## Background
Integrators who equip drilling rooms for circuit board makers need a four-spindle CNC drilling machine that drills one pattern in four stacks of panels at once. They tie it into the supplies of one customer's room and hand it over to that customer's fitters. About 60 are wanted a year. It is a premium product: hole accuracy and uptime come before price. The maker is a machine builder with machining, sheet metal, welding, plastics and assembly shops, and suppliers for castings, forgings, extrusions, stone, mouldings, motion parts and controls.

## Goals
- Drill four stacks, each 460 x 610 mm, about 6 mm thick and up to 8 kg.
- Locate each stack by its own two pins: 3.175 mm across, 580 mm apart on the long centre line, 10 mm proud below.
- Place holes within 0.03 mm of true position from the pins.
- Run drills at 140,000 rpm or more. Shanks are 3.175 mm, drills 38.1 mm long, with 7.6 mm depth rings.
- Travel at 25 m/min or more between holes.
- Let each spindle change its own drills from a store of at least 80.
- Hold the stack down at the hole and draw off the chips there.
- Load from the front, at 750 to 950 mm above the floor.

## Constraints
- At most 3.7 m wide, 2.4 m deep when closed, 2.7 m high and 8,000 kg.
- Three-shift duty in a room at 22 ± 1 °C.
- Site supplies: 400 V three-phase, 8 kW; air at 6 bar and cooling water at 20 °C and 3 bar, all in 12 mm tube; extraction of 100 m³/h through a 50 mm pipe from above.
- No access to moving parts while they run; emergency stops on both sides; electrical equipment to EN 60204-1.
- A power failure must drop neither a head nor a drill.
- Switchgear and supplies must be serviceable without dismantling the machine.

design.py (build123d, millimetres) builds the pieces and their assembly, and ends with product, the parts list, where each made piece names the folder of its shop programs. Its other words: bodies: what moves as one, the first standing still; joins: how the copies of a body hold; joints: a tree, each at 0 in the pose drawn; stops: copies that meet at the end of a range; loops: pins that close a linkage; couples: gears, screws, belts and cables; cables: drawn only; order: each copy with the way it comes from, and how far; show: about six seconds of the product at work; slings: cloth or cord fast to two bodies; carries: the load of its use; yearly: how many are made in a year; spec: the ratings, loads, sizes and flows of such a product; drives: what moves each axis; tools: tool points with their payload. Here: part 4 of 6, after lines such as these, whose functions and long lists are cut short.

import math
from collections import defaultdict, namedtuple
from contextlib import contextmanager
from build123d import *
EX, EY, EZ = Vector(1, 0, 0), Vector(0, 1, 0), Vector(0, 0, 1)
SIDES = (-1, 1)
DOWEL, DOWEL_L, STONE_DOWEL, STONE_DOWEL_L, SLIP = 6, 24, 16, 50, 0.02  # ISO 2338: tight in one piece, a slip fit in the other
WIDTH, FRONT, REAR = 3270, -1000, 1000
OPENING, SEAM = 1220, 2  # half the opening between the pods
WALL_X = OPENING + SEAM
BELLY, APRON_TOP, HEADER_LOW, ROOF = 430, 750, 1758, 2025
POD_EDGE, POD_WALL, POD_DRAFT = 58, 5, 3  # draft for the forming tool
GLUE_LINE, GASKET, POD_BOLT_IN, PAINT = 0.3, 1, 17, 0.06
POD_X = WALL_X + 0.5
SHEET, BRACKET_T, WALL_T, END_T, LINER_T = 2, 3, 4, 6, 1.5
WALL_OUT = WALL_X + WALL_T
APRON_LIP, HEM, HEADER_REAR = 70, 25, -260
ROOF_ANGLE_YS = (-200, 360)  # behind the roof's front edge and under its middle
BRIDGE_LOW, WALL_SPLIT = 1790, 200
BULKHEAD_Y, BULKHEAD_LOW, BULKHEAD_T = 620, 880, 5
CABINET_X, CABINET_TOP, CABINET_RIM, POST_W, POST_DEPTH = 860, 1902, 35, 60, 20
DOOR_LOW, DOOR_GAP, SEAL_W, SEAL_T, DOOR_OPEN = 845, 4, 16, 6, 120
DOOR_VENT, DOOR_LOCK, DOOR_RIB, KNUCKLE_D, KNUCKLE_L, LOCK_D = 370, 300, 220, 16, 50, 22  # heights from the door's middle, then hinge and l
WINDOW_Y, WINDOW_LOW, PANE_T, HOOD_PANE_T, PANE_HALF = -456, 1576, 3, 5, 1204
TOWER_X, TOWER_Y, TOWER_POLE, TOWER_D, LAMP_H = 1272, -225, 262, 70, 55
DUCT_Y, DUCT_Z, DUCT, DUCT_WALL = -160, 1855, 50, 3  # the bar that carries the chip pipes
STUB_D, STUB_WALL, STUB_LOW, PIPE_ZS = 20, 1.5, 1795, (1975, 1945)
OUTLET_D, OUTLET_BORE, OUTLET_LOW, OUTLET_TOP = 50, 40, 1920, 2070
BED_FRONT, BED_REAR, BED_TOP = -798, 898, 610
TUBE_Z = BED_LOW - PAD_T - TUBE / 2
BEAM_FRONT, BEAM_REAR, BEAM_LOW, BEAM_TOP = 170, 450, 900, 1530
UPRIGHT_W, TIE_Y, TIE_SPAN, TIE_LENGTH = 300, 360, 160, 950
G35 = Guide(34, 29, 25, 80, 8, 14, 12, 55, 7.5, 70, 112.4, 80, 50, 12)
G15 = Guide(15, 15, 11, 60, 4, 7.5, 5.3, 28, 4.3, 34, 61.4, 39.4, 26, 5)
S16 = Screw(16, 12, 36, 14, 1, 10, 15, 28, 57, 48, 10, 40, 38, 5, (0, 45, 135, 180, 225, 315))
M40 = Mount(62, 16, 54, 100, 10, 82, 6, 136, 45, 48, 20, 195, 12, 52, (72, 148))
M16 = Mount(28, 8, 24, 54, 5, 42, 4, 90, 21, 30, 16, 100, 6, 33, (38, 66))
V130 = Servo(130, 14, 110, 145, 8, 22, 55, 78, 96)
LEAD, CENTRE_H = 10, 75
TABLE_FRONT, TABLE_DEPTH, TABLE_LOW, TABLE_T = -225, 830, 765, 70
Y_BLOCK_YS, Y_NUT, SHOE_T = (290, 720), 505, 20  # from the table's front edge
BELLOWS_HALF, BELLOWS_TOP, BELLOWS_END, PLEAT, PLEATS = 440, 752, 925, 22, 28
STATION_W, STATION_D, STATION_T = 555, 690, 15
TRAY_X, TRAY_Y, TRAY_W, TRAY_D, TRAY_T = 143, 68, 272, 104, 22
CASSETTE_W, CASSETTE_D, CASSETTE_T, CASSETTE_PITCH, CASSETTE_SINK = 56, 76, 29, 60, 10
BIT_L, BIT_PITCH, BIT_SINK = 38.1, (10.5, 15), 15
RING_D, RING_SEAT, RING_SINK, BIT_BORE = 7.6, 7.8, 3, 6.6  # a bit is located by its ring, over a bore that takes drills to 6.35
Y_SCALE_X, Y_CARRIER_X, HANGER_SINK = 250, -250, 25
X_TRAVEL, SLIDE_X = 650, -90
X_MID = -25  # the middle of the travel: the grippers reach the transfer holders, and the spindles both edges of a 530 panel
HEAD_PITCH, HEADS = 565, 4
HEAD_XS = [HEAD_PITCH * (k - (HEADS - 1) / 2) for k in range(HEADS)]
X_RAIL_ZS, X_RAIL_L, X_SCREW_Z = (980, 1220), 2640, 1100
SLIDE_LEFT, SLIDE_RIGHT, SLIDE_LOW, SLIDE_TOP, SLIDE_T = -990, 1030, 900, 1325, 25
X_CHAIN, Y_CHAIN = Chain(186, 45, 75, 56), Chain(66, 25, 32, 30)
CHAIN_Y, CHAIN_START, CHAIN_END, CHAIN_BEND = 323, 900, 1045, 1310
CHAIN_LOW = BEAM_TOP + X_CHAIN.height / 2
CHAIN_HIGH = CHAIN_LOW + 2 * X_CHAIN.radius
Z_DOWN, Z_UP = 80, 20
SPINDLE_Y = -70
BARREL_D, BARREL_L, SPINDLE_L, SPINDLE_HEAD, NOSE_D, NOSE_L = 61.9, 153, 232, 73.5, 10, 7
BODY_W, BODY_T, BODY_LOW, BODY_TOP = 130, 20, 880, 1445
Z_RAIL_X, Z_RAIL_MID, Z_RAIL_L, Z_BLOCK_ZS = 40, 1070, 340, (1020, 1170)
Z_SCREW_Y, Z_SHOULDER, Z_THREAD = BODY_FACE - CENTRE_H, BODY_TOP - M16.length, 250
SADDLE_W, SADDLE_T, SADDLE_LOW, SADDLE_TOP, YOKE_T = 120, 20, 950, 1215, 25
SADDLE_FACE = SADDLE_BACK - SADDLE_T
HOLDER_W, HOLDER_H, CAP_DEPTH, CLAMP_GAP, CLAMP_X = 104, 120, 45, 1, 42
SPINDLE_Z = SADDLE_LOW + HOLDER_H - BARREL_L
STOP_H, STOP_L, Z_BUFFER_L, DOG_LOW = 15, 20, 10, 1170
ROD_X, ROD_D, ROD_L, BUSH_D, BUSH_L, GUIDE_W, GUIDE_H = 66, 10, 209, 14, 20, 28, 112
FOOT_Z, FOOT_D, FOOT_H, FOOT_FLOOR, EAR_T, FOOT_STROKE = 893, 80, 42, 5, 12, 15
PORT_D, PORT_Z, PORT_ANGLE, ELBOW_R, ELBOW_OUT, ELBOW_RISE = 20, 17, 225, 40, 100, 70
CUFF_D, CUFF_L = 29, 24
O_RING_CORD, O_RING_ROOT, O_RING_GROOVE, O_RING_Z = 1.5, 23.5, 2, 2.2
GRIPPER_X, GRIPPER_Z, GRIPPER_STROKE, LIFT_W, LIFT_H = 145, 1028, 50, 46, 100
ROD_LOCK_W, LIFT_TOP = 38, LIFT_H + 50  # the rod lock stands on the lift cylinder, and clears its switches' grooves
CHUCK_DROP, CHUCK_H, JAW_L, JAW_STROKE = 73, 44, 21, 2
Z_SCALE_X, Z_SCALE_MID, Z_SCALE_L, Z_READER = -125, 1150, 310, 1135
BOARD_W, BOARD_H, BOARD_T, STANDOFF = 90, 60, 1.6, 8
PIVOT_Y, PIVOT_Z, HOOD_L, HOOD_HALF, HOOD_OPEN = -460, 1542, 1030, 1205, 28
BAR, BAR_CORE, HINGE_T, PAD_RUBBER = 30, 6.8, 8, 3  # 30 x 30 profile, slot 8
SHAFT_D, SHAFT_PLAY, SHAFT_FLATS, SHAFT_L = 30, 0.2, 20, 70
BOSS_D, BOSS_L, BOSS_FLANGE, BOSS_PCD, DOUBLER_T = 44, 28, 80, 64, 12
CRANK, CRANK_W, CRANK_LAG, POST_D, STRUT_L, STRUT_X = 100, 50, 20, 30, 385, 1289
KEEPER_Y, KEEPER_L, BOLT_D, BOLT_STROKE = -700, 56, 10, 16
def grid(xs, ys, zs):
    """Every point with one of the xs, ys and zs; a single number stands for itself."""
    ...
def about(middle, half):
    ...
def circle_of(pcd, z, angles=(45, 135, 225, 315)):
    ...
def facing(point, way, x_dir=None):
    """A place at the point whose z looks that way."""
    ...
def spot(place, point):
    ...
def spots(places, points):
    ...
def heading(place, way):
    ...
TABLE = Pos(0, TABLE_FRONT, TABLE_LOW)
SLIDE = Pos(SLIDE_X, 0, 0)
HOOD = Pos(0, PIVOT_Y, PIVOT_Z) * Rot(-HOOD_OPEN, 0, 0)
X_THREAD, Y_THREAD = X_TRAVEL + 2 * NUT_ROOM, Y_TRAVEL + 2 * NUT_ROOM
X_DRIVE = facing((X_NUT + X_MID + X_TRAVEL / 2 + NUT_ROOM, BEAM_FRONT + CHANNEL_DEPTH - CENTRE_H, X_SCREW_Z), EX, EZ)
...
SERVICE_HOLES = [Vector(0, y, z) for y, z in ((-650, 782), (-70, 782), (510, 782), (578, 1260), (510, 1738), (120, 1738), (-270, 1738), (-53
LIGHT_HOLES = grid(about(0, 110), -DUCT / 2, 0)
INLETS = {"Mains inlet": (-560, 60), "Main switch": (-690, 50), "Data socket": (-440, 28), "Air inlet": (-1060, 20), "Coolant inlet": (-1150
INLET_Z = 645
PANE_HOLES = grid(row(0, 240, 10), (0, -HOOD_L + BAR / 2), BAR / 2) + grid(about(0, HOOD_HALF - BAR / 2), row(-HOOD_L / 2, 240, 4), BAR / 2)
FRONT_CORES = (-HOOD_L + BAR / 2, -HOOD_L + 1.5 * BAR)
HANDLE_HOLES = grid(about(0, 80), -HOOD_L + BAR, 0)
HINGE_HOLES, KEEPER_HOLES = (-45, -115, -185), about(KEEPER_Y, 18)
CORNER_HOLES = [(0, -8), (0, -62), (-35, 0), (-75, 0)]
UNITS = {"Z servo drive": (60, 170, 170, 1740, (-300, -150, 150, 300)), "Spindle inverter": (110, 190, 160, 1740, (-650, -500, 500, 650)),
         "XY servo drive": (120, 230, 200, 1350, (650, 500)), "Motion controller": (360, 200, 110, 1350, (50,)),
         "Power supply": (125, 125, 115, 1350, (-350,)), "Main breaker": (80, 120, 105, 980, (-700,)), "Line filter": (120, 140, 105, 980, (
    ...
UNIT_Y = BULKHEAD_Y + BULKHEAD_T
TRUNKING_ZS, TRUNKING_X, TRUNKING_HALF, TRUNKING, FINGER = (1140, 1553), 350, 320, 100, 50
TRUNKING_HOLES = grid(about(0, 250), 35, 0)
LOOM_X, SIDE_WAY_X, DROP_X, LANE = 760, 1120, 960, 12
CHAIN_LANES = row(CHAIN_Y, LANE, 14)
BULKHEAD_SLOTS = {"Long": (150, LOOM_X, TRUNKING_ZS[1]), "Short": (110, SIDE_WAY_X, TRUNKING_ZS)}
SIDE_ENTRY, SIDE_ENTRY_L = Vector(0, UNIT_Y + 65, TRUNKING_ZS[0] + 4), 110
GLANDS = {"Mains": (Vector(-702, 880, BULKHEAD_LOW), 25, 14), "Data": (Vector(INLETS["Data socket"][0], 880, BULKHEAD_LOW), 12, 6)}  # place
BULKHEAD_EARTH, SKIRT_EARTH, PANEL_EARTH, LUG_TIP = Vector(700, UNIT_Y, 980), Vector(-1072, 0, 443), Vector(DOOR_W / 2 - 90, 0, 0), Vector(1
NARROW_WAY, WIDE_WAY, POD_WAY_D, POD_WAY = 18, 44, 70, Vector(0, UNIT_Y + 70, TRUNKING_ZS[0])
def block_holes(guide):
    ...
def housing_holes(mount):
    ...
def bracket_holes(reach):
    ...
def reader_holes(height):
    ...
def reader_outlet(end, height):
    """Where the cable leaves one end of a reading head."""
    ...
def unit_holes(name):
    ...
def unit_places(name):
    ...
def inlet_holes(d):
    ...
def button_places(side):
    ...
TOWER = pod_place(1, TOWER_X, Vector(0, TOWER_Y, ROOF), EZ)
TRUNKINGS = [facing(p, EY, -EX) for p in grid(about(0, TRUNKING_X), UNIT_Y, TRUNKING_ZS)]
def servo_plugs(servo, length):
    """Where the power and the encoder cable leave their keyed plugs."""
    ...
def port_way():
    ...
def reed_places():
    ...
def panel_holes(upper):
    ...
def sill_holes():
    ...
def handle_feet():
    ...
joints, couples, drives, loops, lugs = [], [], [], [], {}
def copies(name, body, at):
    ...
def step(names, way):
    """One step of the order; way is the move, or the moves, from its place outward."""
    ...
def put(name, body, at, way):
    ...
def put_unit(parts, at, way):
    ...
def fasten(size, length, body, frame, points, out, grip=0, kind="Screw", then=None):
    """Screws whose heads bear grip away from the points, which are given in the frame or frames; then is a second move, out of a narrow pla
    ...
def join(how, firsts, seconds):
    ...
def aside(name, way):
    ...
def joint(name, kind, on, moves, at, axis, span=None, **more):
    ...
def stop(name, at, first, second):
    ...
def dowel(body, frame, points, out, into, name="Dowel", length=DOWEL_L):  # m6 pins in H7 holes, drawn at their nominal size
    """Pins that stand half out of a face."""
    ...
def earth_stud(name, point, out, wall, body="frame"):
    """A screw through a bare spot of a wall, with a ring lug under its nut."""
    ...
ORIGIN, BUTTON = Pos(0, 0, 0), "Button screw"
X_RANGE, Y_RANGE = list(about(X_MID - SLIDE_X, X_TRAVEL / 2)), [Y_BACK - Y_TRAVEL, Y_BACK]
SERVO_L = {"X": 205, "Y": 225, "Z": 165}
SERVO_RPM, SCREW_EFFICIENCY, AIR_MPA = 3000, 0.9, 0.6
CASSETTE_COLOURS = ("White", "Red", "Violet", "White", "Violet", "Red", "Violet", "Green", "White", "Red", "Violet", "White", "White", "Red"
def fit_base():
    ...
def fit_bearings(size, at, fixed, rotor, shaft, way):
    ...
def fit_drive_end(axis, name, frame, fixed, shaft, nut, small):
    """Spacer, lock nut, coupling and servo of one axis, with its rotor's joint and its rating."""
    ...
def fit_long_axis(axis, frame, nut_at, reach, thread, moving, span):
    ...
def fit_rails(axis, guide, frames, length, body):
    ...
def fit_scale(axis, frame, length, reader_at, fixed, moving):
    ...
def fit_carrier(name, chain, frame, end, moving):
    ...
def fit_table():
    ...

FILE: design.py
def fit_bridge():
    for place in UPRIGHTS:
        dowel("frame", place, UPRIGHT_DOWELS, EZ, ["Bed-1"], "Granite dowel", STONE_DOWEL_L)
        upright = put("Upright", "frame", place, EZ * 100)
        dowel("frame", place * Pos(0, 0, BEAM_LOW - BED_TOP), UPRIGHT_DOWELS, EZ, upright, "Granite dowel", STONE_DOWEL_L)
    put("Beam", "frame", ORIGIN, EZ * 100)
    ties = spots(UPRIGHTS, TIES)
    put("Tie rod", "frame", [Pos(p + EZ * (TIE_LENGTH - 40)) for p in ties], EZ * 1000)
    put("Tie washer", "frame", [Pos(p.X, p.Y, BEAM_TOP - 36) for p in ties], EZ * 60)
    put("Tie nut", "frame", [Pos(p.X, p.Y, BEAM_TOP - 33) for p in ties], EZ * 60)
    fit_rails("X", G35, X_RAILS, X_RAIL_L, "frame")
    put("X block", "slide", [SLIDE * b for b in X_BLOCKS], -EX * 2400)
    fit_long_axis("X", X_DRIVE, SLIDE * X_NUT_AT, X_REACH, X_THREAD, "slide", X_RANGE)
    fit_scale("X", X_SCALE, X_SCALE_L, SLIDE_X - X_MID, "frame", "slide")
    put("Limit switch", "frame", X_SWITCHES, -EY * 100)
    fasten(4, 12, "frame", X_SWITCHES, SWITCH_HOLES, EZ, 4)
    with aside("cross-slide", -EY * 1100):
        put("Cross-slide", "slide", SLIDE, -EY * 100)
        put("X oil distributor", "slide", SLIDE * X_OILER, EY * 50)
        fasten(5, 25, "slide", SLIDE * X_OILER, OILER_HOLES, EZ, OILER_T)
    fasten(8, 25, "slide", SLIDE, spots(X_BLOCKS, block_holes(G35)), -EY, SLIDE_T - 10)
    fasten(10, 35, "slide", SLIDE * X_NUT_AT, bracket_holes(X_REACH), EY, SLIDE_T - 12)
    fasten(5, 25, "slide", SLIDE * X_READER_AT, reader_holes(G35.top), EZ, SLIDE_T - 8)
    for side, hand, frame in zip(SIDES, ("Left", "Right"), X_CHAINS):
        fit_carrier(hand, X_CHAIN, frame, CHAIN_END - CHAIN_START + side * SLIDE_X, "slide")
    heads = [SLIDE * Pos(x, 0, 0) for x in HEAD_XS]
    put("Shelf rib", "slide", heads, EZ * 500)
    fasten(6, 30, "slide", heads, RIB_FOOT_HOLES, -EY, SLIDE_T - 8)
    with aside("shelf", EZ * 400):
        shelf = put("Shelf", "slide", SLIDE, EZ * 100)
        join("snap", put("Narrow grommet", "slide", [facing(p - EY * BRACKET_T, -EY) for p in spots(heads, SHELF_WAYS)], -EY * 40), shelf)
        join("snap", put("Wide grommet", "slide", [SLIDE * Pos(p) for p in COOLANT_WAYS], EZ * 20), shelf)
        for clip in CLIPS:
            put("Tube holder", "slide", [h * clip for h in heads], heading(clip, EZ) * 60)
            fasten(3, 6, "slide", [h * clip for h in heads], CLIP_HOLES, EZ, 3)
        manifold = SLIDE * MANIFOLD
        put("Coolant manifold", "slide", manifold, EZ * 100)
        fasten(5, 12, "slide", manifold, MANIFOLD_HOLES, -EZ, BRACKET_T, BUTTON)
        put("Coolant fitting", "slide", [manifold * facing(p, -EY) for p in grid(MANIFOLD_XS, -16, MANIFOLD_ZS)], -EY * 20)
        for side, z in zip(SIDES, MANIFOLD_ZS):
            put("Main fitting", "slide", manifold * facing((side * 50, 0, z), EX * side), EX * (side * 20))
    fasten(5, 12, "slide", SLIDE, SHELF_HOLES, EZ, BRACKET_T, BUTTON)
    fasten(5, 12, "slide", heads, RIB_WEB_HOLES, -EY, BRACKET_T, BUTTON)
    fasten(5, 12, "slide", heads, RIB_TOP_HOLES, EZ, BRACKET_T, BUTTON)
    fasten(5, 10, "slide", SLIDE, SHELF_CHAIN_HOLES, EZ, 0, BUTTON)


def fit_head(n, head):
    saddle, foot, lift, rotor = f"saddle {n}", f"foot {n}", f"gripper {n}", f"z{n} screw"
    out = -EY * 1000
    with aside(f"valves {n}", out):
        plate = put("Valve plate", "slide", head * HATCH, out)
        join("snap", put("Narrow grommet", "slide", head * HATCH * Pos(0, 0, BRACKET_T), -EY * 20), plate)
        put("Valve block", "slide", head * VALVES, EY * 50)
        fasten(5, 10, "slide", head * VALVES, VALVE_HOLES, EZ, BRACKET_T, BUTTON)
        put("Standoff", "slide", [head * BOARD * Pos(p - EZ * STANDOFF) for p in BOARD_HOLES], EY * 20)
        put("Valve board", "slide", head * BOARD, EY * 50)
        fasten(3, 6, "slide", head * BOARD, BOARD_HOLES, EZ, BOARD_T)
    fasten(3, 6, "slide", head * HATCH, HATCH_HOLES, EZ, BRACKET_T)
    dowel("slide", head, BODY_DOWELS + spots(GRIPPER, GRIPPER_DOWELS), -EY, ["Cross-slide-1"])
    put("Z body", "slide", head, out)
    fasten(8, 25, "slide", head, BODY_HOLES, -EY, BODY_T - 10)
    fit_rails("Z", G15, [head * r for r in Z_RAILS], Z_RAIL_L, "slide")
    put("Z block", saddle, [head * b for b in Z_BLOCKS], EZ * 800)
    buffers = []
    for place, way in zip(Z_STOPS, ("down", "up")):
        with aside(f"{way} stop {n}", out):
            put("Z stop", "slide", head * place, out)
            buffers += put("Z buffer", "slide", head * place * Pos(0, -G15.top / 2, 0), heading(place, EZ) * 15)
        fasten(5, 30, "slide", head * place, STOP_HOLES, -EY, STOP_L)
    with aside(saddle, out):
        dowel(saddle, head * HOLDER, HOLDER_DOWELS, -EY, put("Saddle", saddle, head, out))
        dog = put("Z stop", saddle, head * Z_DOG, EY * 50)
        fasten(5, 30, saddle, head * Z_DOG, STOP_HOLES, -EY, STOP_L)
    for at, buffer in zip((-Z_DOWN, Z_UP), buffers):
        stop(f"z{n}", at, dog[0], buffer)
    fasten(4, 20, saddle, head, spots(Z_BLOCKS, block_holes(G15)), -EY, SADDLE_T - 4.5)
    frame, yoke = head * Z_DRIVE, head * Pos(0, Z_SCREW_Y, SADDLE_TOP - YOKE_T)
    with aside(f"z{n} drive", out):
        shaft, nut = copies("Z ball screw", rotor, frame), copies("Z ball nut", saddle, yoke * Rot(0, 0, 180))
        step(shaft + nut, out)
        put("Yoke", saddle, yoke, EZ * 250)
        fasten(S16.bolt, 20, saddle, yoke, circle_of(S16.pcd, 0, S16.angles), -EZ, S16.flange_t)
        put("Z bearing cap", "slide", frame, EZ * 80)
        for k in range(2):
            fit_bearings("7001", frame * Pos(0, 0, k * M16.bearing_w), "slide", rotor, shaft, EZ * 80)
        put("Z housing", "slide", frame, EZ * 80)
        fasten(M16.cap_bolt, 12, "slide", frame, circle_of(M16.cap_pcd, 0, (0, 90, 180, 270)), -EZ, M16.cap_t, then=(EX - EY) * 100)
        fit_drive_end("Z", f"z{n}", frame, "slide", shaft, nut, True)
    fasten(M16.bolt, 60, "slide", frame, housing_holes(M16), EY, CENTRE_H - M16.floor)
    fasten(6, 65, saddle, head, YOKE_HOLES, -EY, SADDLE_FACE - Z_SCREW_Y + 24)
    joint(f"z{n}", "slide", "slide", saddle, yoke.position, EZ, [-Z_DOWN, Z_UP])
    fit_scale("Z", head * Z_SCALE, Z_SCALE_L, Z_READER - Z_SCALE_MID, "slide", saddle)
    put("Reader link", saddle, head * facing((0, SADDLE_FACE, Z_READER), -EY, EX), out)
    fasten(5, 10, saddle, head, LINK_HOLES + grid(Z_SCALE_X + 28, SADDLE_FACE, about(Z_READER, 20)), -EY, BRACKET_T, BUTTON)

    holder = put("Spindle holder", saddle, head * HOLDER, out)
    fasten(6, 70, saddle, head * HOLDER, HOLDER_HOLES, -EY, 56)
    for side in SIDES:
        guide = head * HOLDER * Pos(side * ROD_X, 0, HOLDER_H / 2) * Rot(0, 90 - 90 * side, 0)
        with aside(f"guide {n} {'left' if side < 0 else 'right'}", out):
            housing = put("Rod guide", saddle, guide, out)
            for end in SIDES:
                join("press", put("Rod bush", saddle, facing(guide.position + EZ * (end * GUIDE_H / 2), -EZ * end), EZ * (end * 30)), housing)
            put("Foot rod", foot, head * Pos(side * ROD_X, SPINDLE_Y, FOOT_Z + FOOT_H), EZ * 150)
            put("Floating joint", foot, head * Pos(side * ROD_X, SPINDLE_Y, FOOT_Z + FOOT_H + ROD_L), EZ * 20)
        fasten(5, 30, saddle, head * HOLDER, GUIDE_HOLES, EX * side, ROD_X + GUIDE_W / 2 - 7, then=out)
        cylinder = put_unit({"Foot cylinder": saddle, "Foot piston": foot}, head * Pos(side * ROD_X, SPINDLE_Y, SADDLE_TOP), EZ * 600)
    sole = head * Pos(0, SPINDLE_Y, FOOT_Z)
    with aside(f"foot {n}", out):
        cup = put("Pressure foot", foot, sole, out)
        with aside(f"insert {n}", -EZ * 20):
            insert = put("Foot insert", foot, sole, -EZ * 20)
            join("press", put("Insert O-ring", foot, sole * Pos(0, 0, O_RING_Z), EZ * 10), insert + cup)
    fasten(6, 25, foot, sole, grid(about(0, ROD_X), 0, FOOT_H), -EZ, EAR_T, then=out)
    port = sole * Pos(0, 0, PORT_Z) * Rot(0, 0, PORT_ANGLE)
    elbow = put("Vacuum elbow", foot, port, [port_way() * 40, out])
    join("glue", elbow, cup)
    join("press", put("Hose cuff", foot, port * Pos(ELBOW_OUT, 0, ELBOW_RISE - CUFF_L), [EZ * 30, out]), elbow)
    joint(foot, "slide", saddle, foot, spot(sole, (ROD_X, 0, 100)), EZ, [0, FOOT_STROKE])
    push = round(2 * AIR_MPA * math.pi * 8**2)
    drives.append({"joint": foot, "by": cylinder, "rated": push, "peak": push, "speed": 500})
    nose = head * Pos(0, SPINDLE_Y, SPINDLE_Z)
    with aside(f"spindle {n}", [EZ * 50, out]):
        spindle = put_unit({"Spindle": saddle, "Spindle shaft": f"spindle {n}", "Collet": f"spindle {n}"}, nose, out)
        join("clamp", put("Drill bit", f"spindle {n}", nose * Pos(0, 0, -NOSE_L - BIT_SINK - 4), -EZ * 30), spindle[2:])
    join("clamp", put("Spindle cap", saddle, head * HOLDER, out) + holder, spindle[:1])
    fasten(6, 50, saddle, head * HOLDER, grid(about(0, CLAMP_X), 0, CLAMP_ZS), -EY, CAP_DEPTH - 8)
    joint(f"spindle {n}", "hinge", saddle, f"spindle {n}", nose.position, -EZ)
    drives.append({"joint": f"spindle {n}", "by": spindle[:2], "rated": 0.035, "peak": 0.05, "speed": 160000 * 6})

    gripper = head * GRIPPER
    put("Gripper bracket", "slide", gripper, out)
    fasten(8, 35, "slide", gripper, GRIPPER_HOLES, -EY, 20)
    lifter = put_unit({"Lift cylinder": "slide", "Lift rod": lift}, gripper, EZ * 800)
    fasten(5, 25, "slide", gripper, LIFT_HOLES, -EZ, 14, then=out)
    nut = put("Stop nut", lift, gripper * Pos(0, 0, LIFT_TOP + GRIPPER_STROKE), EZ * 20)
    join("clamp", put("Cylinder switch", "slide", [gripper * place for place in reed_places()], EZ * LIFT_H), lifter[:1])
    wrist = gripper * Pos(0, 0, -CHUCK_DROP)
    put("Jam nut", lift, wrist, [-EZ * 16, out])
    chuck = copies("Tool gripper", lift, wrist) + copies("Gripper jaw", f"jaw {n}", wrist)
    second = copies("Gripper jaw", f"second jaw {n}", wrist * Rot(0, 0, 180))
    step(chuck + second, [-EZ * 12, out])
    joint(lift, "slide", "slide", lift, gripper.position, EZ, [-GRIPPER_STROKE, 0])
    for name, way in ((f"jaw {n}", EX), (f"second jaw {n}", -EX)):
        joint(name, "slide", lift, name, spot(wrist, way * 10 + EZ * (12 - CHUCK_H)), way, [-JAW_STROKE, 0])
    couples.append({"follows": f"second jaw {n}", "drive": f"jaw {n}", "ratio": 1, "between": second + chuck[1:], "unit": True})
    pull = round(AIR_MPA * math.pi * (12.5**2 - 5**2))
    drives.append({"joint": lift, "by": lifter, "rated": pull, "peak": pull, "speed": 200})
    drives.append({"joint": f"jaw {n}", "by": chuck, "rated": 17, "peak": 17, "speed": 50})
    for name, at, pair in ((foot, 0, cylinder), (foot, FOOT_STROKE, cylinder), (lift, 0, lifter), (lift, -GRIPPER_STROKE, nut + lifter[:1]), (f"jaw {n}", 0, chuck), (f"jaw {n}", -JAW_STROKE, chuck)):
        stop(name, at, *pair)


def fit_stations():
    for k, (station, tray, gauge) in enumerate(zip(STATIONS, TRAYS, GAUGES)):
        for name, pin in zip(("Pin bush", "Slot bush"), STACK_PINS):
            clamp = TABLE * station * Pos(pin)
            with aside(f"{name.lower()} {k + 1}", EZ * 50):
                put(name, "table", clamp, EZ * 50)
                put("Clamp cylinder", "table", clamp, EX * 30)
            fasten(4, 16, "table", clamp, PIN_BUSH_HOLES, EZ, 8)
        plate = put("Station plate", "table", TABLE * station, EZ * 100)
        fasten(6, 20, "table", TABLE * station, STATION_HOLES, EZ, STATION_T - 7)
        join("rests", put("Board stack", "table", TABLE * station * Pos(0, 0, STATION_T), EZ * 100), plate)
        dowel("table", TABLE * tray, TRAY_DOWELS, EZ, ["Table-1"])
        put("Cassette tray", "table", TABLE * tray, EZ * 100)
        fasten(5, 25, "table", TABLE * tray, TRAY_HOLES, EZ, TRAY_T - 6)
        for x, colour in zip(CASSETTE_XS, CASSETTE_COLOURS[4 * k:]):
            place = TABLE * tray * Pos(x, 0, TRAY_T - CASSETTE_SINK)
            cassette = put(f"{colour} cassette", "table", place, EZ * 100)
            join("rests", put("Drill bit", "table", [place * Pos(p) for p in grid(BIT_XS, BIT_YS[0:3:2], CASSETTE_T - RING_SINK - BIT_SINK)], EZ * 60), cassette)
        fasten(4, 16, "table", TABLE * tray, grid(CASSETTE_XS, -CASSETTE_D / 2, TRAY_T - CASSETTE_SINK / 2), -EY, 16, BUTTON)
        put_unit({"Tool gauge": "table", "Gauge amplifier": "table"}, TABLE * gauge, EZ * 100)
        fasten(5, 16, "table", TABLE * gauge, GAUGE_HOLES, EZ, 6)
    put("Transfer holder", "table", [TABLE * Pos(p) for p in TRANSFERS], EZ * 100)


def beside(side, near, thickness):
    """The place of a flat piece, drawn from x = 0, whose inner face lies that far from the middle."""
    return Pos(near if side > 0 else -near - thickness, 0, 0)


def fit_cover(name, bolts, way, nuts=()):
    with aside(name.lower(), way):
        cover = put(name, "frame", ORIGIN, way)
        for side in SIDES:
            join("weld", put(f"{name} end", "frame", beside(side, WALL_X - END_T, END_T), EX * (side * 30)), cover)  # TIG stitches
        if nuts:
            join("weld", cover, put("Weld nut", "frame", [facing(p - EY * SHEET, -EY) for p in nuts], -EY * 1400))
        if name == "Apron":
            join("weld", put("Edge angle", "frame", Pos(0, FRONT + APRON_LIP, APRON_TOP - SHEET) * Rot(180, 0, 0), EY * 100), cover)
        if name == "Header":
            join("weld", put("Edge angle", "frame", Pos(0, HEADER_REAR, ROOF - SHEET) * Rot(180, 0, 0), EY * 100) + put("Window angle", "frame", WINDOW_ANGLE, EY * 300), cover)
            window = put("Window", "frame", ORIGIN, EY * 300)
            fasten(5, 8, "frame", ORIGIN, WINDOW_HOLES, EY, PANE_T, BUTTON)
            join("glue", put("Window bar", "frame", Pos(0, WINDOW_Y + PANE_T / 2, WINDOW_LOW), -EZ * 30), window)  # silicone, which lets the pane grow
        if name == "Roof":
            join("weld", put("Edge angle", "frame", [Pos(0, y, ROOF - SHEET) * Rot(180, 0, 0) for y in ROOF_ANGLE_YS], -EZ * 100), cover)  # TIG stitches
    for side in SIDES:
        fasten(6, 10, "frame", ORIGIN, bolts[:-1], EX * side, WALL_OUT, BUTTON)
        lugs[name, side] = facing(bolts[-1] + EX * (side * WALL_OUT), EX * side, -EZ)
        put("Earth lug", "frame", lugs[name, side], EX * (side * 20))
        fasten(6, 12, "frame", ORIGIN, bolts[-1:], EX * side, WALL_OUT + 1, BUTTON)


def fit_walls():
    for side, hand, feet in zip(SIDES, ("Left", "Right"), (WALL_FEET[:2], WALL_FEET[2:])):
        with aside(f"{hand.lower()} cheek", -EY * 1300):
            cheek = put("Cheek", "frame", beside(side, WALL_X, WALL_T), EZ * 100)
            join("weld", put(f"{hand} liner", "frame", beside(side, WALL_X - LINER_T, LINER_T), -EX * (side * 30)), cheek)  # spot welds
            join("weld", put("Doubler", "frame", beside(side, WALL_OUT, DOUBLER_T), EX * (side * 30)), cheek)
            join("weld", put("Wall foot", "frame", feet[0], EX * (side * 30)), cheek)
            put("Light curtain", "frame", facing(CURTAIN + EX * (side * WALL_OUT), -EX * side, UP_SLOPE), EX * (side * 30))
            fasten(8, 12, "frame", Pos(side * WALL_X, 0, 0), [CURTAIN + UP_SLOPE * s for s in CURTAIN_BOLTS], -EX * side, 0, BUTTON)
        with aside(f"{hand.lower()} rear wall", EY * 900):
            wall = put("Rear wall", "frame", beside(side, WALL_X, WALL_T), EZ * 100)
            join("weld", put("Wall foot", "frame", feet[1], EX * (side * 30)), wall)
            join("snap", put("Wall grommet", "frame", facing(POD_WAY + EX * (side * WALL_OUT), EX * side), EX * (side * 20)), wall)
        fasten(10, 25, "frame", feet, FOOT_SOLE_HOLES, EZ, 8)
    put("Hood switch", "frame", HOOD_SWITCH, -EX * 30)
    fasten(4, 10, "frame", HOOD_SWITCH, SWITCH_HOLES, EZ, 4)
    lock = put_unit({"Guard lock": "frame", "Guard bolt": "guard bolt"}, GUARD_LOCK, EX * 30)
    fasten(5, 10, "frame", GUARD_LOCK, GUARD_LOCK_HOLES, EZ, 6, BUTTON)
    joint("guard bolt", "slide", "frame", "guard bolt", spot(GUARD_LOCK, EZ * 10), -EX, [0, BOLT_STROKE])
    drives.append({"joint": "guard bolt", "by": lock, "rated": 10, "peak": 15, "speed": 200})
    for at in (0, BOLT_STROKE):
        stop("guard bolt", at, *lock)
    with aside("bulkhead", EZ * 1200):
        bulkhead = put("Bulkhead", "frame", ORIGIN, EY * 500)
        floor = put("Cabinet floor", "frame", ORIGIN, EY * 100)
        walls = [put(f"{hand} cabinet side", "frame", ORIGIN, EZ * 100)[0] for hand in ("Left", "Right")]
        post = put("Cabinet post", "frame", ORIGIN, EZ * 100)
        lid = put("Cabinet lid", "frame", ORIGIN, EZ * 100)
        join("weld", floor + walls + lid, bulkhead)  # TIG stitches, with sealant between them
        join("weld", walls + post, floor + lid)
        for hand, door, wall in zip(("Left", "Right"), DOORS, walls):
            join("weld", put(f"{hand} frame knuckle", "frame", [Pos(p) for p in spots(door, DOOR_HINGES)], EY * 30), [wall])
        earth_stud("Bulkhead", BULKHEAD_EARTH, EY, BULKHEAD_T)
        for kind, (_, x, z) in BULKHEAD_SLOTS.items():
            join("snap", put(f"{kind} slot grommet", "frame", [facing(p, EY, EX) for p in grid(about(0, x), UNIT_Y, z)], EY * 20), bulkhead)
        for side, wall in zip(SIDES, walls):
            join("snap", put("Side entry", "frame", facing(SIDE_ENTRY + EX * (side * CABINET_X), -EX * side, EY), -EX * (side * 20)), [wall])
        for kind, (point, _, _) in GLANDS.items():
            put(f"{kind} gland", "frame", facing(point, -EZ), -EZ * 20)
            put(f"{kind} gland nut", "frame", Pos(point + EZ * SHEET), EZ * 20)
    duct = Pos(0, DUCT_Y, DUCT_Z)
    with aside("vacuum duct", EZ * 400):
        outlet, pipes = put("Duct outlet", "frame", Pos(0, DUCT_Y, OUTLET_LOW), EZ * 50), []
        for x in HEAD_XS:
            place = Pos(x, DUCT_Y, STUB_LOW) * Rot(0, 0, 180 * (x > 0))
            pipes += put("Hose stub" if abs(x) < HEAD_PITCH else "Vacuum duct", "frame", place, heading(place, -EX) * 20)
        bar = put("Duct bar", "frame", duct, -EZ * 100)
        join("weld", pipes, outlet + bar)
        for side in SIDES:
            join("weld", put("Duct end", "frame", duct * beside(side, WALL_X - END_T, END_T), EX * (side * 30)), bar)
        join("press", put("Duct plug", "frame", Pos(0, DUCT_Y, OUTLET_LOW), [-EZ * 15, -EY * 80]), outlet)
        for x, pipe in zip(HEAD_XS, pipes):
            join("press", put("Hose cuff", "frame", Pos(x, DUCT_Y, STUB_LOW), -EZ * 30), [pipe])
    for side in SIDES:
        fasten(6, 10, "frame", ORIGIN, DUCT_BOLTS, EX * side, WALL_OUT, BUTTON)
        fasten(5, 10, "frame", ORIGIN, BULKHEAD_BOLTS, EX * side, WALL_OUT, BUTTON)
    put("Work light", "frame", duct, -EY * 100)
    fasten(5, 10, "frame", duct, LIGHT_HOLES, -EY, 4, BUTTON)
    for name, half, frames in [(name, UNITS[name][0] / 2, unit_places(name)) for name in UNITS] + [("Trunking", TRUNKING_HALF, TRUNKINGS)]:
        for place in frames:
            past_post = POST_W + half - abs(place.position.X)
            put(name, "frame", place, [EY * 220, EX * math.copysign(past_post, place.position.X), EY * 200] if past_post > 0 else EY * 400)
    fasten(5, 10, "frame", ORIGIN, [p for name in UNITS for p in spots(unit_places(name), unit_holes(name))] + spots(TRUNKINGS, TRUNKING_HOLES), EY, 4, BUTTON)

def fit_hood():
    bar_x = HOOD_HALF - BAR / 2
    ends = ((0, 1), (FRONT_CORES[1], -1))
    corners = [HOOD * facing((s * bar_x, y, -BAR / 2 - BRACKET_T * (s == way)), EZ * (s * way), EX * s) for y, way in ends for s in SIDES]
    under = [Vector(s * (bar_x + u), y + way * v, -BAR / 2) for y, way in ends for s in SIDES for u, v in CORNER_HOLES]
    nuts = [(p, EZ) for p in PANE_HOLES] + [(p, -EZ) for p in under] + [(p, EX * s) for s in SIDES for p in grid(s * HOOD_HALF, HINGE_HOLES, 0)]
    nuts += [(p, EX) for p in grid(HOOD_HALF, KEEPER_HOLES, 0)]
    up, along = heading(HOOD, EZ), heading(HOOD, EY)
    with aside("hood", -along * 400):
        put("Rear bar", "hood", HOOD, up * 100)
        put("Slot nut", "hood", [HOOD * facing(p, out, EX) for p, out in nuts if p.Y == 0], EX * 2500)
        for side in SIDES:
            put("Side bar", "hood", HOOD * Pos(side * bar_x, 0, 0), EX * (side * 50))
        put("Slot nut", "hood", [HOOD * facing(p, out, EY) for p, out in nuts if abs(p.X) >= bar_x], along * 1100)
        with aside("front bar", up * 100):
            put("Front bar", "hood", HOOD * Pos(0, BAR - HOOD_L, 0), up * 100)
            put("Slot nut", "hood", [HOOD * facing(p, out, EX) for p, out in nuts if p.Y in FRONT_CORES], EX * 2500)
        for side in SIDES:
            fasten(8, 50, "hood", HOOD, grid(0, FRONT_CORES, 0), EX * side, HOOD_HALF, BUTTON)
            put("Hinge plate", "hood", HOOD * beside(side, HOOD_HALF, HINGE_T), EX * (side * 30))
            fasten(5, 16, "hood", HOOD, grid(0, HINGE_HOLES, 0), EX * side, HOOD_HALF + HINGE_T, BUTTON)
        put("Keeper", "hood", HOOD * Pos(HOOD_HALF, 0, 0), EX * 30)
        fasten(5, 16, "hood", HOOD, grid(0, KEEPER_HOLES, 0), EX, HOOD_HALF + HINGE_T, BUTTON)
        put("Corner plate", "hood", corners, -up * 40)
        fasten(5, 10, "hood", HOOD, under, -EZ, BRACKET_T, BUTTON)
        put("Hood pane", "hood", HOOD, up * 50)
        put("Pane washer", "hood", [HOOD * Pos(p + EZ * HOOD_PANE_T) for p in PANE_HOLES], up * 20)
        fasten(5, 14, "hood", HOOD, PANE_HOLES, EZ, HOOD_PANE_T + 1.2, BUTTON)
        put("Handle", "hood", HOOD * Pos(0, BAR - HOOD_L, BAR / 2 + HOOD_PANE_T), up * 50)
        fasten(6, 45, "hood", HOOD, HANDLE_HOLES, -EZ, BAR / 2)
        for k, pad in enumerate(put("Hood pad", "hood", [HOOD * Pos(s * bar_x, -round(APRON_EDGE.length), -BAR / 2 - BRACKET_T - PAD_RUBBER) for s in SIDES], -up * 30)):
            join("glue", [pad], [f"Corner plate-{k + 3}"])
    # The gas springs stand rod down and balance the hood within 10 N m; near the apron its weight wins and keeps it shut.
    # Their oil damps both ways, so the hood neither flies up nor, if one loses its gas, drops.
    joint("hood", "hinge", "frame", "hood", HOOD.position, EX, [0, HOOD_SHUT], holds_by=["Gas spring tube-1", "Gas spring rod-1"])
    stop("hood", 0, "Crank-1", "Stop sleeve-1")
    stop("hood", HOOD_SHUT, "Hood pad-1", "Apron-1")
    for side, hand in zip(SIDES, ("left", "right")):
        out, tube, rod = EX * side, f"{hand} strut", f"{hand} strut rod"
        put("Hood shaft", "hood", HOOD * facing(out * HOOD_HALF, out, EY), out * 80)
        put("Hood bearing", "frame", facing(HOOD.position + out * (WALL_OUT + DOUBLER_T), out, EY), out * 80)
        fasten(6, 20, "frame", ORIGIN, BOSS_BOLTS, out, WALL_OUT + DOUBLER_T + 8)
        put("Crank", "hood", HOOD * beside(side, HOOD_HALF + SHAFT_L - HINGE_T, HINGE_T), out * 30)
        put("Large washer", "hood", facing(HOOD.position + out * (HOOD_HALF + SHAFT_L), out), out * 20)
        fasten(8, 120, "hood", ORIGIN, [HOOD.position], out, HOOD_HALF + SHAFT_L + 3)
        posts = put("Long post", "frame", [facing(p + out * (WALL_OUT + DOUBLER_T), out) for p in (STRUT_PIN, CRANK_STOP)], out * 60)
        join("press", put("Stop sleeve", "frame", facing(CRANK_STOP + out * (WALL_OUT + DOUBLER_T), out), out * 80), posts[1:])
        put("Short post", "hood", facing(CRANK_PIN + out * (HOOD_HALF + SHAFT_L), out), out * 30)
        line = (STRUT_PIN - CRANK_PIN).normalized()
        put_unit({"Gas spring tube": tube, "Gas spring rod": rod}, facing(CRANK_PIN + out * (STRUT_X + 0.5), out, line), out * 30)
        for pin, body, length in ((STRUT_PIN, "frame", 70), (CRANK_STOP, "frame", 70), (CRANK_PIN, "hood", 30)):
            put("Washer", body, facing(pin + out * (STRUT_X + 6), out), out * 20)
            fasten(8, length, body, ORIGIN, [pin], out, STRUT_X + 7.6)
        joint(rod, "hinge", "frame", rod, STRUT_PIN + out * STRUT_X, EX)
        joint(tube, "slide", rod, tube, CRANK_PIN + out * (STRUT_X + 0.5), -line, [-140, 10])
        loops.append({"between": [tube, "hood"], "at": CRANK_PIN + out * STRUT_X, "axis": EX})


def fit_pod(side, hand):
    with aside(f"{hand.lower()} pod", EX * (side * 450)):
        shell = put(f"{hand} pod", "frame", Pos(side * POD_X, 0, 0), EZ * 100)
        lift = POD_WALL + GLUE_LINE
        join("glue", put("Pod block", "frame", [facing(p + inward * lift + EX * (side * WALL_OUT), EX * side, inward) for p, inward in POD_BLOCKS], -EX * (side * 60)), shell)
        join("press", put("Hatch nut", "frame", [facing(p + EX * (side * (WIDTH / 2 - POD_WALL)), EX * side) for p in SERVICE_HOLES], -EX * (side * 20)), shell)
        for place, kind in zip(button_places(side), ("Emergency stop", "Stop button", "Start button")):
            out = heading(place, EZ)
            put("Panel gasket", "frame", place, out * 80)
            put_unit({f"{kind} body": "frame", f"{kind} head": "frame"}, place * Pos(0, 0, GASKET), out * 80)
            put("Panel nut", "frame", place * Pos(0, 0, -POD_WALL - 6), -out * 55)
        if side > 0:
            put("Panel gasket", "frame", TOWER, heading(TOWER, EZ) * 40)
            lamps = [copies(f"{colour} lamp", "frame", TOWER * Pos(0, 0, GASKET + TOWER_POLE + k * LAMP_H))[0] for k, colour in enumerate(("Green", "Amber", "Red"))]
            step(copies("Tower pole", "frame", TOWER * Pos(0, 0, GASKET)) + lamps, heading(TOWER, EZ) * 40)
            put("Panel nut", "frame", TOWER * Pos(0, 0, -POD_WALL - 6), heading(TOWER, EZ) * -30)
    inward = -EX * side
    round_about = {0: [EZ * 450, -EY * 400], 2: [heading(HOOD, -EY) * HOOD_L]}
    for k, bolt in enumerate(POD_BOLTS):
        onward = round_about.get(k, [EZ * (1440 - bolt.Z), EY * math.copysign(1300, bolt.Y - WALL_SPLIT)])
        put("Button screw M6x16", "frame", facing(bolt - inward * WALL_X, inward), [inward * 30, *onward])
    put("Pod hatch", "frame", beside(side, WIDTH / 2 + PAINT, PANE_T), -inward * 50)
    put("Pane washer", "frame", [facing(p - inward * (WIDTH / 2 + PAINT + PANE_T), -inward) for p in SERVICE_HOLES], -inward * 20)
    fasten(5, 12, "frame", ORIGIN, SERVICE_HOLES, -inward, WIDTH / 2 + PAINT + PANE_T + 1.2, BUTTON)


def fit_door(side, hand, door):
    name = f"{hand.lower()} door"
    inlet, outlet = sorted((door * vent for vent in DOOR_VENTS), key=lambda place: place.position.Z)
    locks = [f"{name} lock {k}" for k in (1, 2)]
    with aside(name, [EZ * 32, EY * 100]):  # hung on its pins with both locks turned open
        panel = put("Rear panel", name, door, EY * 100)
        join("weld", put("Door rib", name, [door * Pos(0, s * DOOR_RIB, 0) * Rot(0, 0, 90 + 90 * s) for s in SIDES], -EY * 50), panel)  # spot welds
        join("weld", put(f"{hand} door knuckle", name, [facing(p, EZ, -EX * side) for p in spots(door, DOOR_HINGES)], EY * 50), panel)
        join("glue", put("Door seal", name, door, -EY * 50), panel)
        earth_stud(name, spot(door, PANEL_EARTH), -EY, SHEET, name)
        put("Handle", name, door * DOOR_HANDLE, EY * 50)
        fasten(6, 12, name, door * DOOR_HANDLE, handle_feet(), -EZ, SHEET, BUTTON)
        put("Fan", name, inlet, -EY * 50)  # blows in, and keeps the cabinet above the room's pressure
        put("Air filter", name, [vent * Pos(0, 0, SHEET) for vent in (inlet, outlet)], EY * 50)
        fasten(4, 20, name, [inlet, outlet], FAN_HOLES, EZ, SHEET + 10)
        put("Filter nut", name, [outlet * facing(p, -EZ) for p in FAN_HOLES], -EY * 20)
        for lock, point in zip(locks, DOOR_LOCKS):
            pair = put_unit({"Lock barrel": name, "Lock cam": lock}, door * Pos(point), EY * 40)
            put("Panel nut", name, door * Pos(point - EZ * 6), -EY * 30)
            put("Lock tongue", lock, door * Pos(point), -EY * 20)
            fasten(5, 10, lock, door, [point], -EZ, DOOR_GAP + POST_DEPTH + 4, BUTTON)
            joint(lock, "hinge", name, lock, spot(door, point), EY, holds_by=pair)
    joint(name, "hinge", "frame", name, spot(door, DOOR_HINGES[0]), -EZ * side, [0, DOOR_OPEN], after=dict.fromkeys(locks, 90), lifts_off=True, holds_by="hand")
    stop(name, DOOR_OPEN, f"{hand} door knuckle-1", f"{hand} cabinet side-1")


def fit_rear():
    for name, (x, d) in INLETS.items():
        place = facing((x, REAR, INLET_Z), EY, EX)
        put(name, "frame", place, EY * 40)
        fasten(5, 12, "frame", place, inlet_holes(d), EZ, 4, BUTTON)
    put("Bay cover", "frame", BAYS, EY * 100)
    fasten(5, 10, "frame", BAYS, BAY_HOLES, EY, LINER_T, BUTTON)
    for side, hand, door in zip(SIDES, ("Left", "Right"), DOORS):
        fit_door(side, hand, door)


def fit_side_skirts():
    for turn in (90, 270):
        place = Pos(0, (BED_FRONT + BED_REAR) / 2, 0) * Rot(0, 0, turn) * Pos(0, -OPENING, 0)
        put("Side skirt", "frame", place, heading(place, -EY) * 300)
        fasten(6, 8, "frame", place, grid(SKIRT_XS, 0, TUBE_Z), -EY)


fit_base()
fit_table()
fit_stations()
fit_bridge()
for number, head_x in enumerate(HEAD_XS, 1):
    fit_head(number, SLIDE * Pos(head_x, 0, 0))
fit_side_skirts()
fit_walls()
fit_cover("Apron", APRON_BOLTS, -EY * 300)
fit_cover("Sill", SILL_BOLTS, EY * 200, sill_holes())
fit_hood()
fit_cover("Header", HEADER_BOLTS, EZ * 500)
fit_cover("Roof", ROOF_BOLTS, EZ * 250, panel_holes(True))
fit_pod(-1, "Left")
fit_pod(1, "Right")
fit_rear()


# Cables, tubes and hoses. Their ties are left off, and cables in one bundle may share a line

cables = []
EARTH, OIL = "green yellow plastic", "#c8b070 plastic"
POWER, SIGNAL, AIR, COOLANT, HOSE = "black rubber", "dark grey plastic", "#3a8fd0 plastic", "#8a9a3a plastic", "#d8d0a0 plastic"


def laid(body, d, corners, radius=None):
    """Points along straight runs from corner to corner, with round bends."""
    corners = [Vector(c) for c in corners]
    ways = [(b - a).normalized() for a, b in zip(corners, corners[1:])]
    points = [[body, corners[0], ways[0]]]
    for corner, before, after in zip(corners[1:], ways, ways[1:]):
        back = (radius or 3.3 * d) * math.tan(math.radians(before.get_angle(after)) / 2)
        points += [[body, corner - before * back, before], [body, corner + after * back, after]]
    return points + [[body, corners[-1], ways[-1]]]


def hung(frame, *stations):
    """Points of a free loop: body, point and direction, in the frame."""
    return [[body, spot(frame, point), Vector(way).normalized()] for body, point, way in stations]


def rolled(chain, start, way):
    """Round the bend of a carrier."""
    return [["frame", start + (way * math.sin(a) + EZ * (1 - math.cos(a))) * chain.radius, way * math.cos(a) + EZ * math.sin(a)] for a in map(math.radians, (45, 90, 135, 180))]


def cable(d, finish, *runs):
    cables.append({"d": d, "finish": finish, "through": [point for run in runs for point in run]})


def terminal(name, trunking, layer, copy=0, finger=0):
    """From a unit's terminal into a trunking, in one of the layers in which the cables lie there."""
    height, z, x = UNITS[name][1], UNITS[name][3], UNITS[name][4][copy] + finger * FINGER
    y, lane = UNIT_Y + 18 + 13 * (layer % 7), TRUNKING_ZS[trunking]
    way = 1 if lane > z else -1
    return [(x, y, z + way * height / 2), (x, y, lane + way * 12 * (layer // 7))]


def unit_port(name, x, end, y):
    """A point on a unit's top or underside, x from its middle."""
    _, height, _, z, (middle,) = UNITS[name]
    return Vector(middle + x, y, z + end * height / 2)


def wire_cabinet():
    def link(d, finish, layer, first, second):
        a, b = (terminal(name, int(UNITS[name][3] > TRUNKING_ZS[1] or upper), layer, copy, finger) for name, copy, finger, upper in (first, second))
        riser = (-200, -250, 300, 350)[len(cables) % 2 + 2 * (b[0][0] in (-300, -150, 150, 500, 650))]
        between = [(riser, *a[1][1:]), (riser, *b[1][1:])] if abs(a[1][2] - b[1][2]) > TRUNKING else []
        cable(d, finish, laid("frame", d, a + between + b[::-1]))

    x, (feed, load), gland = INLETS["Mains inlet"][0], about(INLETS["Main switch"][0], -12), GLANDS["Mains"][0]
    breaker = spot(unit_places("Main breaker")[0], (0, 16 - UNITS["Main breaker"][1] / 2, UNITS["Main breaker"][2] + 8))
    cable(14, POWER, laid("frame", 14, [(x, REAR - 20, INLET_Z), (x, 900, INLET_Z), (feed, 900, INLET_Z), (feed, REAR - 20, INLET_Z)]))
    cable(14, POWER, laid("frame", 14, [(load, REAR - 20, INLET_Z), (load, gland.Y, INLET_Z), (load, gland.Y, breaker.Z), (load, breaker.Y, breaker.Z)]))
    x, start = INLETS["Data socket"][0], terminal("Motion controller", 0, 6, 0, -3)
    past_bellows = [(x, gland.Y, gland.Z - 50), (x - 20, gland.Y, INLET_Z), (x, REAR - 30, INLET_Z), (x, REAR - 20, INLET_Z)]
    cable(6, SIGNAL, laid("frame", 6, start + [(x, *start[1][1:]), (x, gland.Y, start[1][2])] + past_bellows))
    link(10, POWER, 0, ("Main breaker", 0, 0, 0), ("Line filter", 0, -1, 0))
    link(10, POWER, 1, ("Line filter", 0, 0, 0), ("Contactor", 0, 0, 0))
    link(10, POWER, 3, ("Contactor", 0, 0, 0), ("Contactor", 1, 0, 0))
    link(10, POWER, 0, ("Contactor", 1, 0, 0), ("Mains terminals", 0, -1, 0))
    link(7, POWER, 2, ("Line filter", 0, 0, 0), ("Power supply", 0, -1, 0))
    link(7, POWER, 9, ("Power supply", 0, 0, 0), ("Control terminals", 0, -1, 0))
    link(6, SIGNAL, 1, ("Control terminals", 0, -1, 0), ("Safety relay", 0, 1, 0))
    link(6, SIGNAL, 3, ("Control terminals", 0, 0, 0), ("Motion controller", 0, 2, 0))
    for copy in range(2):
        link(5, SIGNAL, 5 + copy, ("Safety relay", 0, -1, 0), ("Contactor", copy, 0, 0))
        link(7, POWER, 4 + copy, ("Mains terminals", 0, 2 * copy - 1, 0), ("XY servo drive", copy, 0, 0))
        link(6, SIGNAL, 5 + copy, ("Motion controller", 0, 3, 1), ("XY servo drive", copy, 0, 1))
        link(5, SIGNAL, 2 + copy, ("Safety relay", 0, 1, 0), ("XY servo drive", copy, -1, 0))
    for copy in range(HEADS):
        for k, name in enumerate(("Z servo drive", "Spindle inverter")):
            link(7, POWER, 3 + copy, ("Mains terminals", 0, k, 0), (name, copy, 0, 0))
            link(6, SIGNAL, 16, ("Motion controller", 0, (-2, -1, 0, 1)[copy], 1), (name, copy, 0, 0))
            link(5, SIGNAL, copy, ("Safety relay", 0, k, 0), (name, copy, 0, 0))
    link(4, SIGNAL, 5, ("Air service unit", 0, 1, 0), ("Motion controller", 0, -2, 0))
    link(5, SIGNAL, 4, ("Safety relay", 0, 0, 0), ("Motion controller", 0, 1, 0))
    link(5, SIGNAL, 4, ("Oil pump", 0, 1, 0), ("Motion controller", 0, -2, 0))
    for k, (source, valve) in enumerate((("Motion controller", "Clamp valve"), ("Safety relay", "Dump valve"))):
        start, riser = terminal(source, 0, 1 + k, 0, -1), -CABINET_X - 60 + 20 * k
        end = unit_port(valve, 0, 1, start[1][1])
        cable(4, SIGNAL, laid("frame", 4, start + [(riser, *start[1][1:]), (riser, end.Y, end.Z + 50), end + EZ * 50, end]))


def to_pod(side, name, layer, finger):
    """Through the rear wall into a pod, and up to above the beam."""
    start = terminal(name, 0, layer, 0, finger)
    x, y, z = side * (1330 + 12 * layer), start[1][1], start[1][2]
    return start + [(x, y, z), (x, y, 1880)], x


def wire_frame():
    for k, (d, finish) in enumerate(((11, POWER), (7, SIGNAL))):
        plug = spot(X_DRIVE * Pos(0, 0, M40.length), servo_plugs(V130, SERVO_L["X"])[k])
        start, x, y = terminal("XY servo drive", 0, 1 + k, 0, 1 - k), SIDE_WAY_X + 25 * k, 540 + 20 * k
        z = start[1][2]
        cable(d, finish, laid("frame", d, start + [(x, start[1][1], z), (x, y, z), (plug.X, y, z), (plug.X, y, 1260), (plug.X, plug.Y, 1260), plug]))
        plug = spot(Y_DRIVE * Pos(0, 0, M40.length), servo_plugs(V130, SERVO_L["Y"])[k])
        cable(d, finish, laid("frame", d, to_bed(terminal("XY servo drive", 0, 1 + k, 1), k, -198 + 17 * k) + [(-198 + 17 * k, plug.Y, plug.Z), plug]))
    start, x = terminal("XY servo drive", 0, 3, 0), SIDE_WAY_X - 25
    end = spot(X_READER_AT, reader_outlet(1, G35.top))
    cable(4, SIGNAL, *from_bay(12, 4, start + [(x, *start[1][1:])], [(end.X + 30, end.Y, CHAIN_HIGH), end + EX * 30, end]))
    for side, switch in zip(SIDES, X_SWITCHES):
        start, x, end = terminal("Motion controller", 0, 4, 0, 2 * side), side * (SIDE_WAY_X - 10), spot(switch, (side * 13, 0, 20))
        cable(4, SIGNAL, laid("frame", 4, start + [(x, *start[1][1:]), (x, 480, start[1][2]), (x, 480, end.Z), (side * 1475, 480, end.Z), (side * 1475, end.Y, end.Z), end]))
    start = to_bed(terminal("XY servo drive", 0, 3, 1), 2, -190, INLET_Z + 19)
    end, under = spot(Y_SCALE * Pos(TABLE_FRONT + Y_NUT - Y_MIDDLE, 0, 0), reader_outlet(-1, G35.top)), TABLE_LOW - 18
    cable(4, SIGNAL, *to_table(7, start, [*grid(end.X, (end.Y - 120, end.Y - 25), under), end - EY * 25, end]))
    for k, switch in enumerate(Y_SWITCHES):
        end, x = spot(switch, (0, 9, INLET_Z - BED_TOP)), 180 + 7 * k
        cable(4, SIGNAL, laid("frame", 4, to_bed(terminal("Motion controller", 0, 1 + k, 0, 3), 3 + k, x) + [(x, end.Y, end.Z), end]))
    for k, gauge in enumerate(GAUGES):
        x, end, under, across = -341 - 6 * k, (TABLE * gauge).position, TABLE_LOW - 18, 75 - 10 * k
        wide = math.copysign(BELLOWS_HALF + 70 + 10 * k, end.X)
        onward = [(wide, across, under), (wide, end.Y - 40, under + 12), (end.X, end.Y - 40, under + 12), (end.X, end.Y, under + 12), end]
        cable(4, SIGNAL, *to_table(3 + k, to_bed(terminal("Motion controller", 0, 1 + k, 0, -1), 5 + k, x), onward))
    for side in SIDES:
        for layer, place in enumerate(button_places(side), 2):
            run, x = to_pod(side, "Safety relay" if layer == 2 else "Control terminals", layer, side)
            back = spot(place, (0, 0, -200))
            cable(5, SIGNAL, laid("frame", 5, run + [(x, -380, 1880), (x, -380, back.Z), back, spot(place, (0, 0, -50))]))
        run, x = to_pod(side, "Safety relay", 5, side)
        end = CURTAIN + EX * (side * (WALL_OUT + 30))
        cable(5, SIGNAL, laid("frame", 5, run + [(x, -360, 1880), (x, -360, end.Z), (x, end.Y, end.Z), end]))
    run, x = to_pod(1, "Safety relay", 6, 0)
    end, behind_crank = HOOD_SWITCH.position, WALL_OUT + DOUBLER_T + 16
    cable(4, SIGNAL, laid("frame", 4, run + [(x, -340, 1880), (x, -340, end.Z), (behind_crank, -340, end.Z), (behind_crank, end.Y, end.Z), end]))
    run, x = to_pod(1, "Safety relay", 4, 0)
    end = spot(GUARD_LOCK, (55, 0, 40))
    cable(6, SIGNAL, laid("frame", 6, run + [(x, -320, 1880), (x, -320, end.Z), (x, end.Y, end.Z), end]))
    run, x = to_pod(1, "Control terminals", 6, 0)
    cable(6, SIGNAL, laid("frame", 6, run + [(x, TOWER_Y, 1880), spot(TOWER, (0, 0, -140)), spot(TOWER, (0, 0, -20))]))
    start, x, y, z = terminal("Control terminals", 0, 5, 0, -1), -SIDE_WAY_X - 20, DUCT_Y - DUCT / 2 - 20, DUCT_Z - 45
    cable(5, SIGNAL, laid("frame", 5, start + [(x, *start[1][1:]), (x, 590, start[1][2]), (x, 590, z), (x, y, z), (-140, y, z)]))


def to_bed(start, lane, x, height=INLET_Z):
    """From the lower trunking down behind the table, and across to x behind the bellows' rear support."""
    drop, y, z = DROP_X + 14 * lane, start[1][1], start[1][2]
    return start + [(drop, y, z), (drop, 880, z), (drop, 880, INLET_Z), (drop, 972, INLET_Z), (x, 972, height)]


def to_table(lane, start, onward):
    """A 4 mm line from behind the bellows' rear support through the Y carrier; onward are corners under the table."""
    (x, _, z), own, low = start[-1], Y_CARRIER_X + 6 * (lane - 3), BED_TOP + Y_CHAIN.height / 2
    bend, high, (_, across, under) = Vector(own, Y_CHAIN_AT.position.Y + Y_CHAIN_RUN, low), low + 2 * Y_CHAIN.radius, onward[0]
    lying = low + z - INLET_Z
    return (laid("frame", 4, start + [(x, 700, z), (x, 500, lying), (x, -120, lying), (own, -120, low), bend]), rolled(Y_CHAIN, bend, EY),
            laid("table", 4, [(own, TABLE_FRONT + Y_NUT, high), (own, 240, high), (own, 170, under), (own, across, under), *onward]))


def through_carrier(side, lane, d, start, onward):
    """From behind the bulkhead through a carrier; onward are corners on the slide, and the cable leaves its lane at the first one's x."""
    x, y = side * (LOOM_X + LANE * (lane - 4.5)), CHAIN_LANES[lane]
    bend, onward = Vector(side * CHAIN_BEND + SLIDE_X / 2, y, CHAIN_LOW), spots(SLIDE, onward)
    return (laid("frame", d, start + [(x, start[-1][1], CHAIN_LOW), (x, y, CHAIN_LOW), bend]), rolled(X_CHAIN, bend, EX * side),
            laid("slide", d, [(side * CHAIN_END + SLIDE_X, y, CHAIN_HIGH), (onward[0].X, y, CHAIN_HIGH), *onward]))


def from_bay(lane, d, start, onward):
    """Air, oil and coolant keep out of the cabinet: they pass the bulkhead in a side bay, and take a carrier's rear lanes. So does the X reader's cable."""
    x, y, _ = start[-1]
    return through_carrier(1 if x > 0 else -1, lane, d, start + [(x, y, CHAIN_LOW), (x, 700 - LANE * lane, CHAIN_LOW)], onward)


# The vacuum hoses are spiral PU hose of one length
HOSE_BOWS = [((-1040, -135, 1435), (-1175, -35, 1220)), ((-300, -395, 1405), (-395, -360, 1230)),
             ((230, -385, 1485), (130, -350, 1210)), ((815, -405, 1460), (805, -315, 1215))]
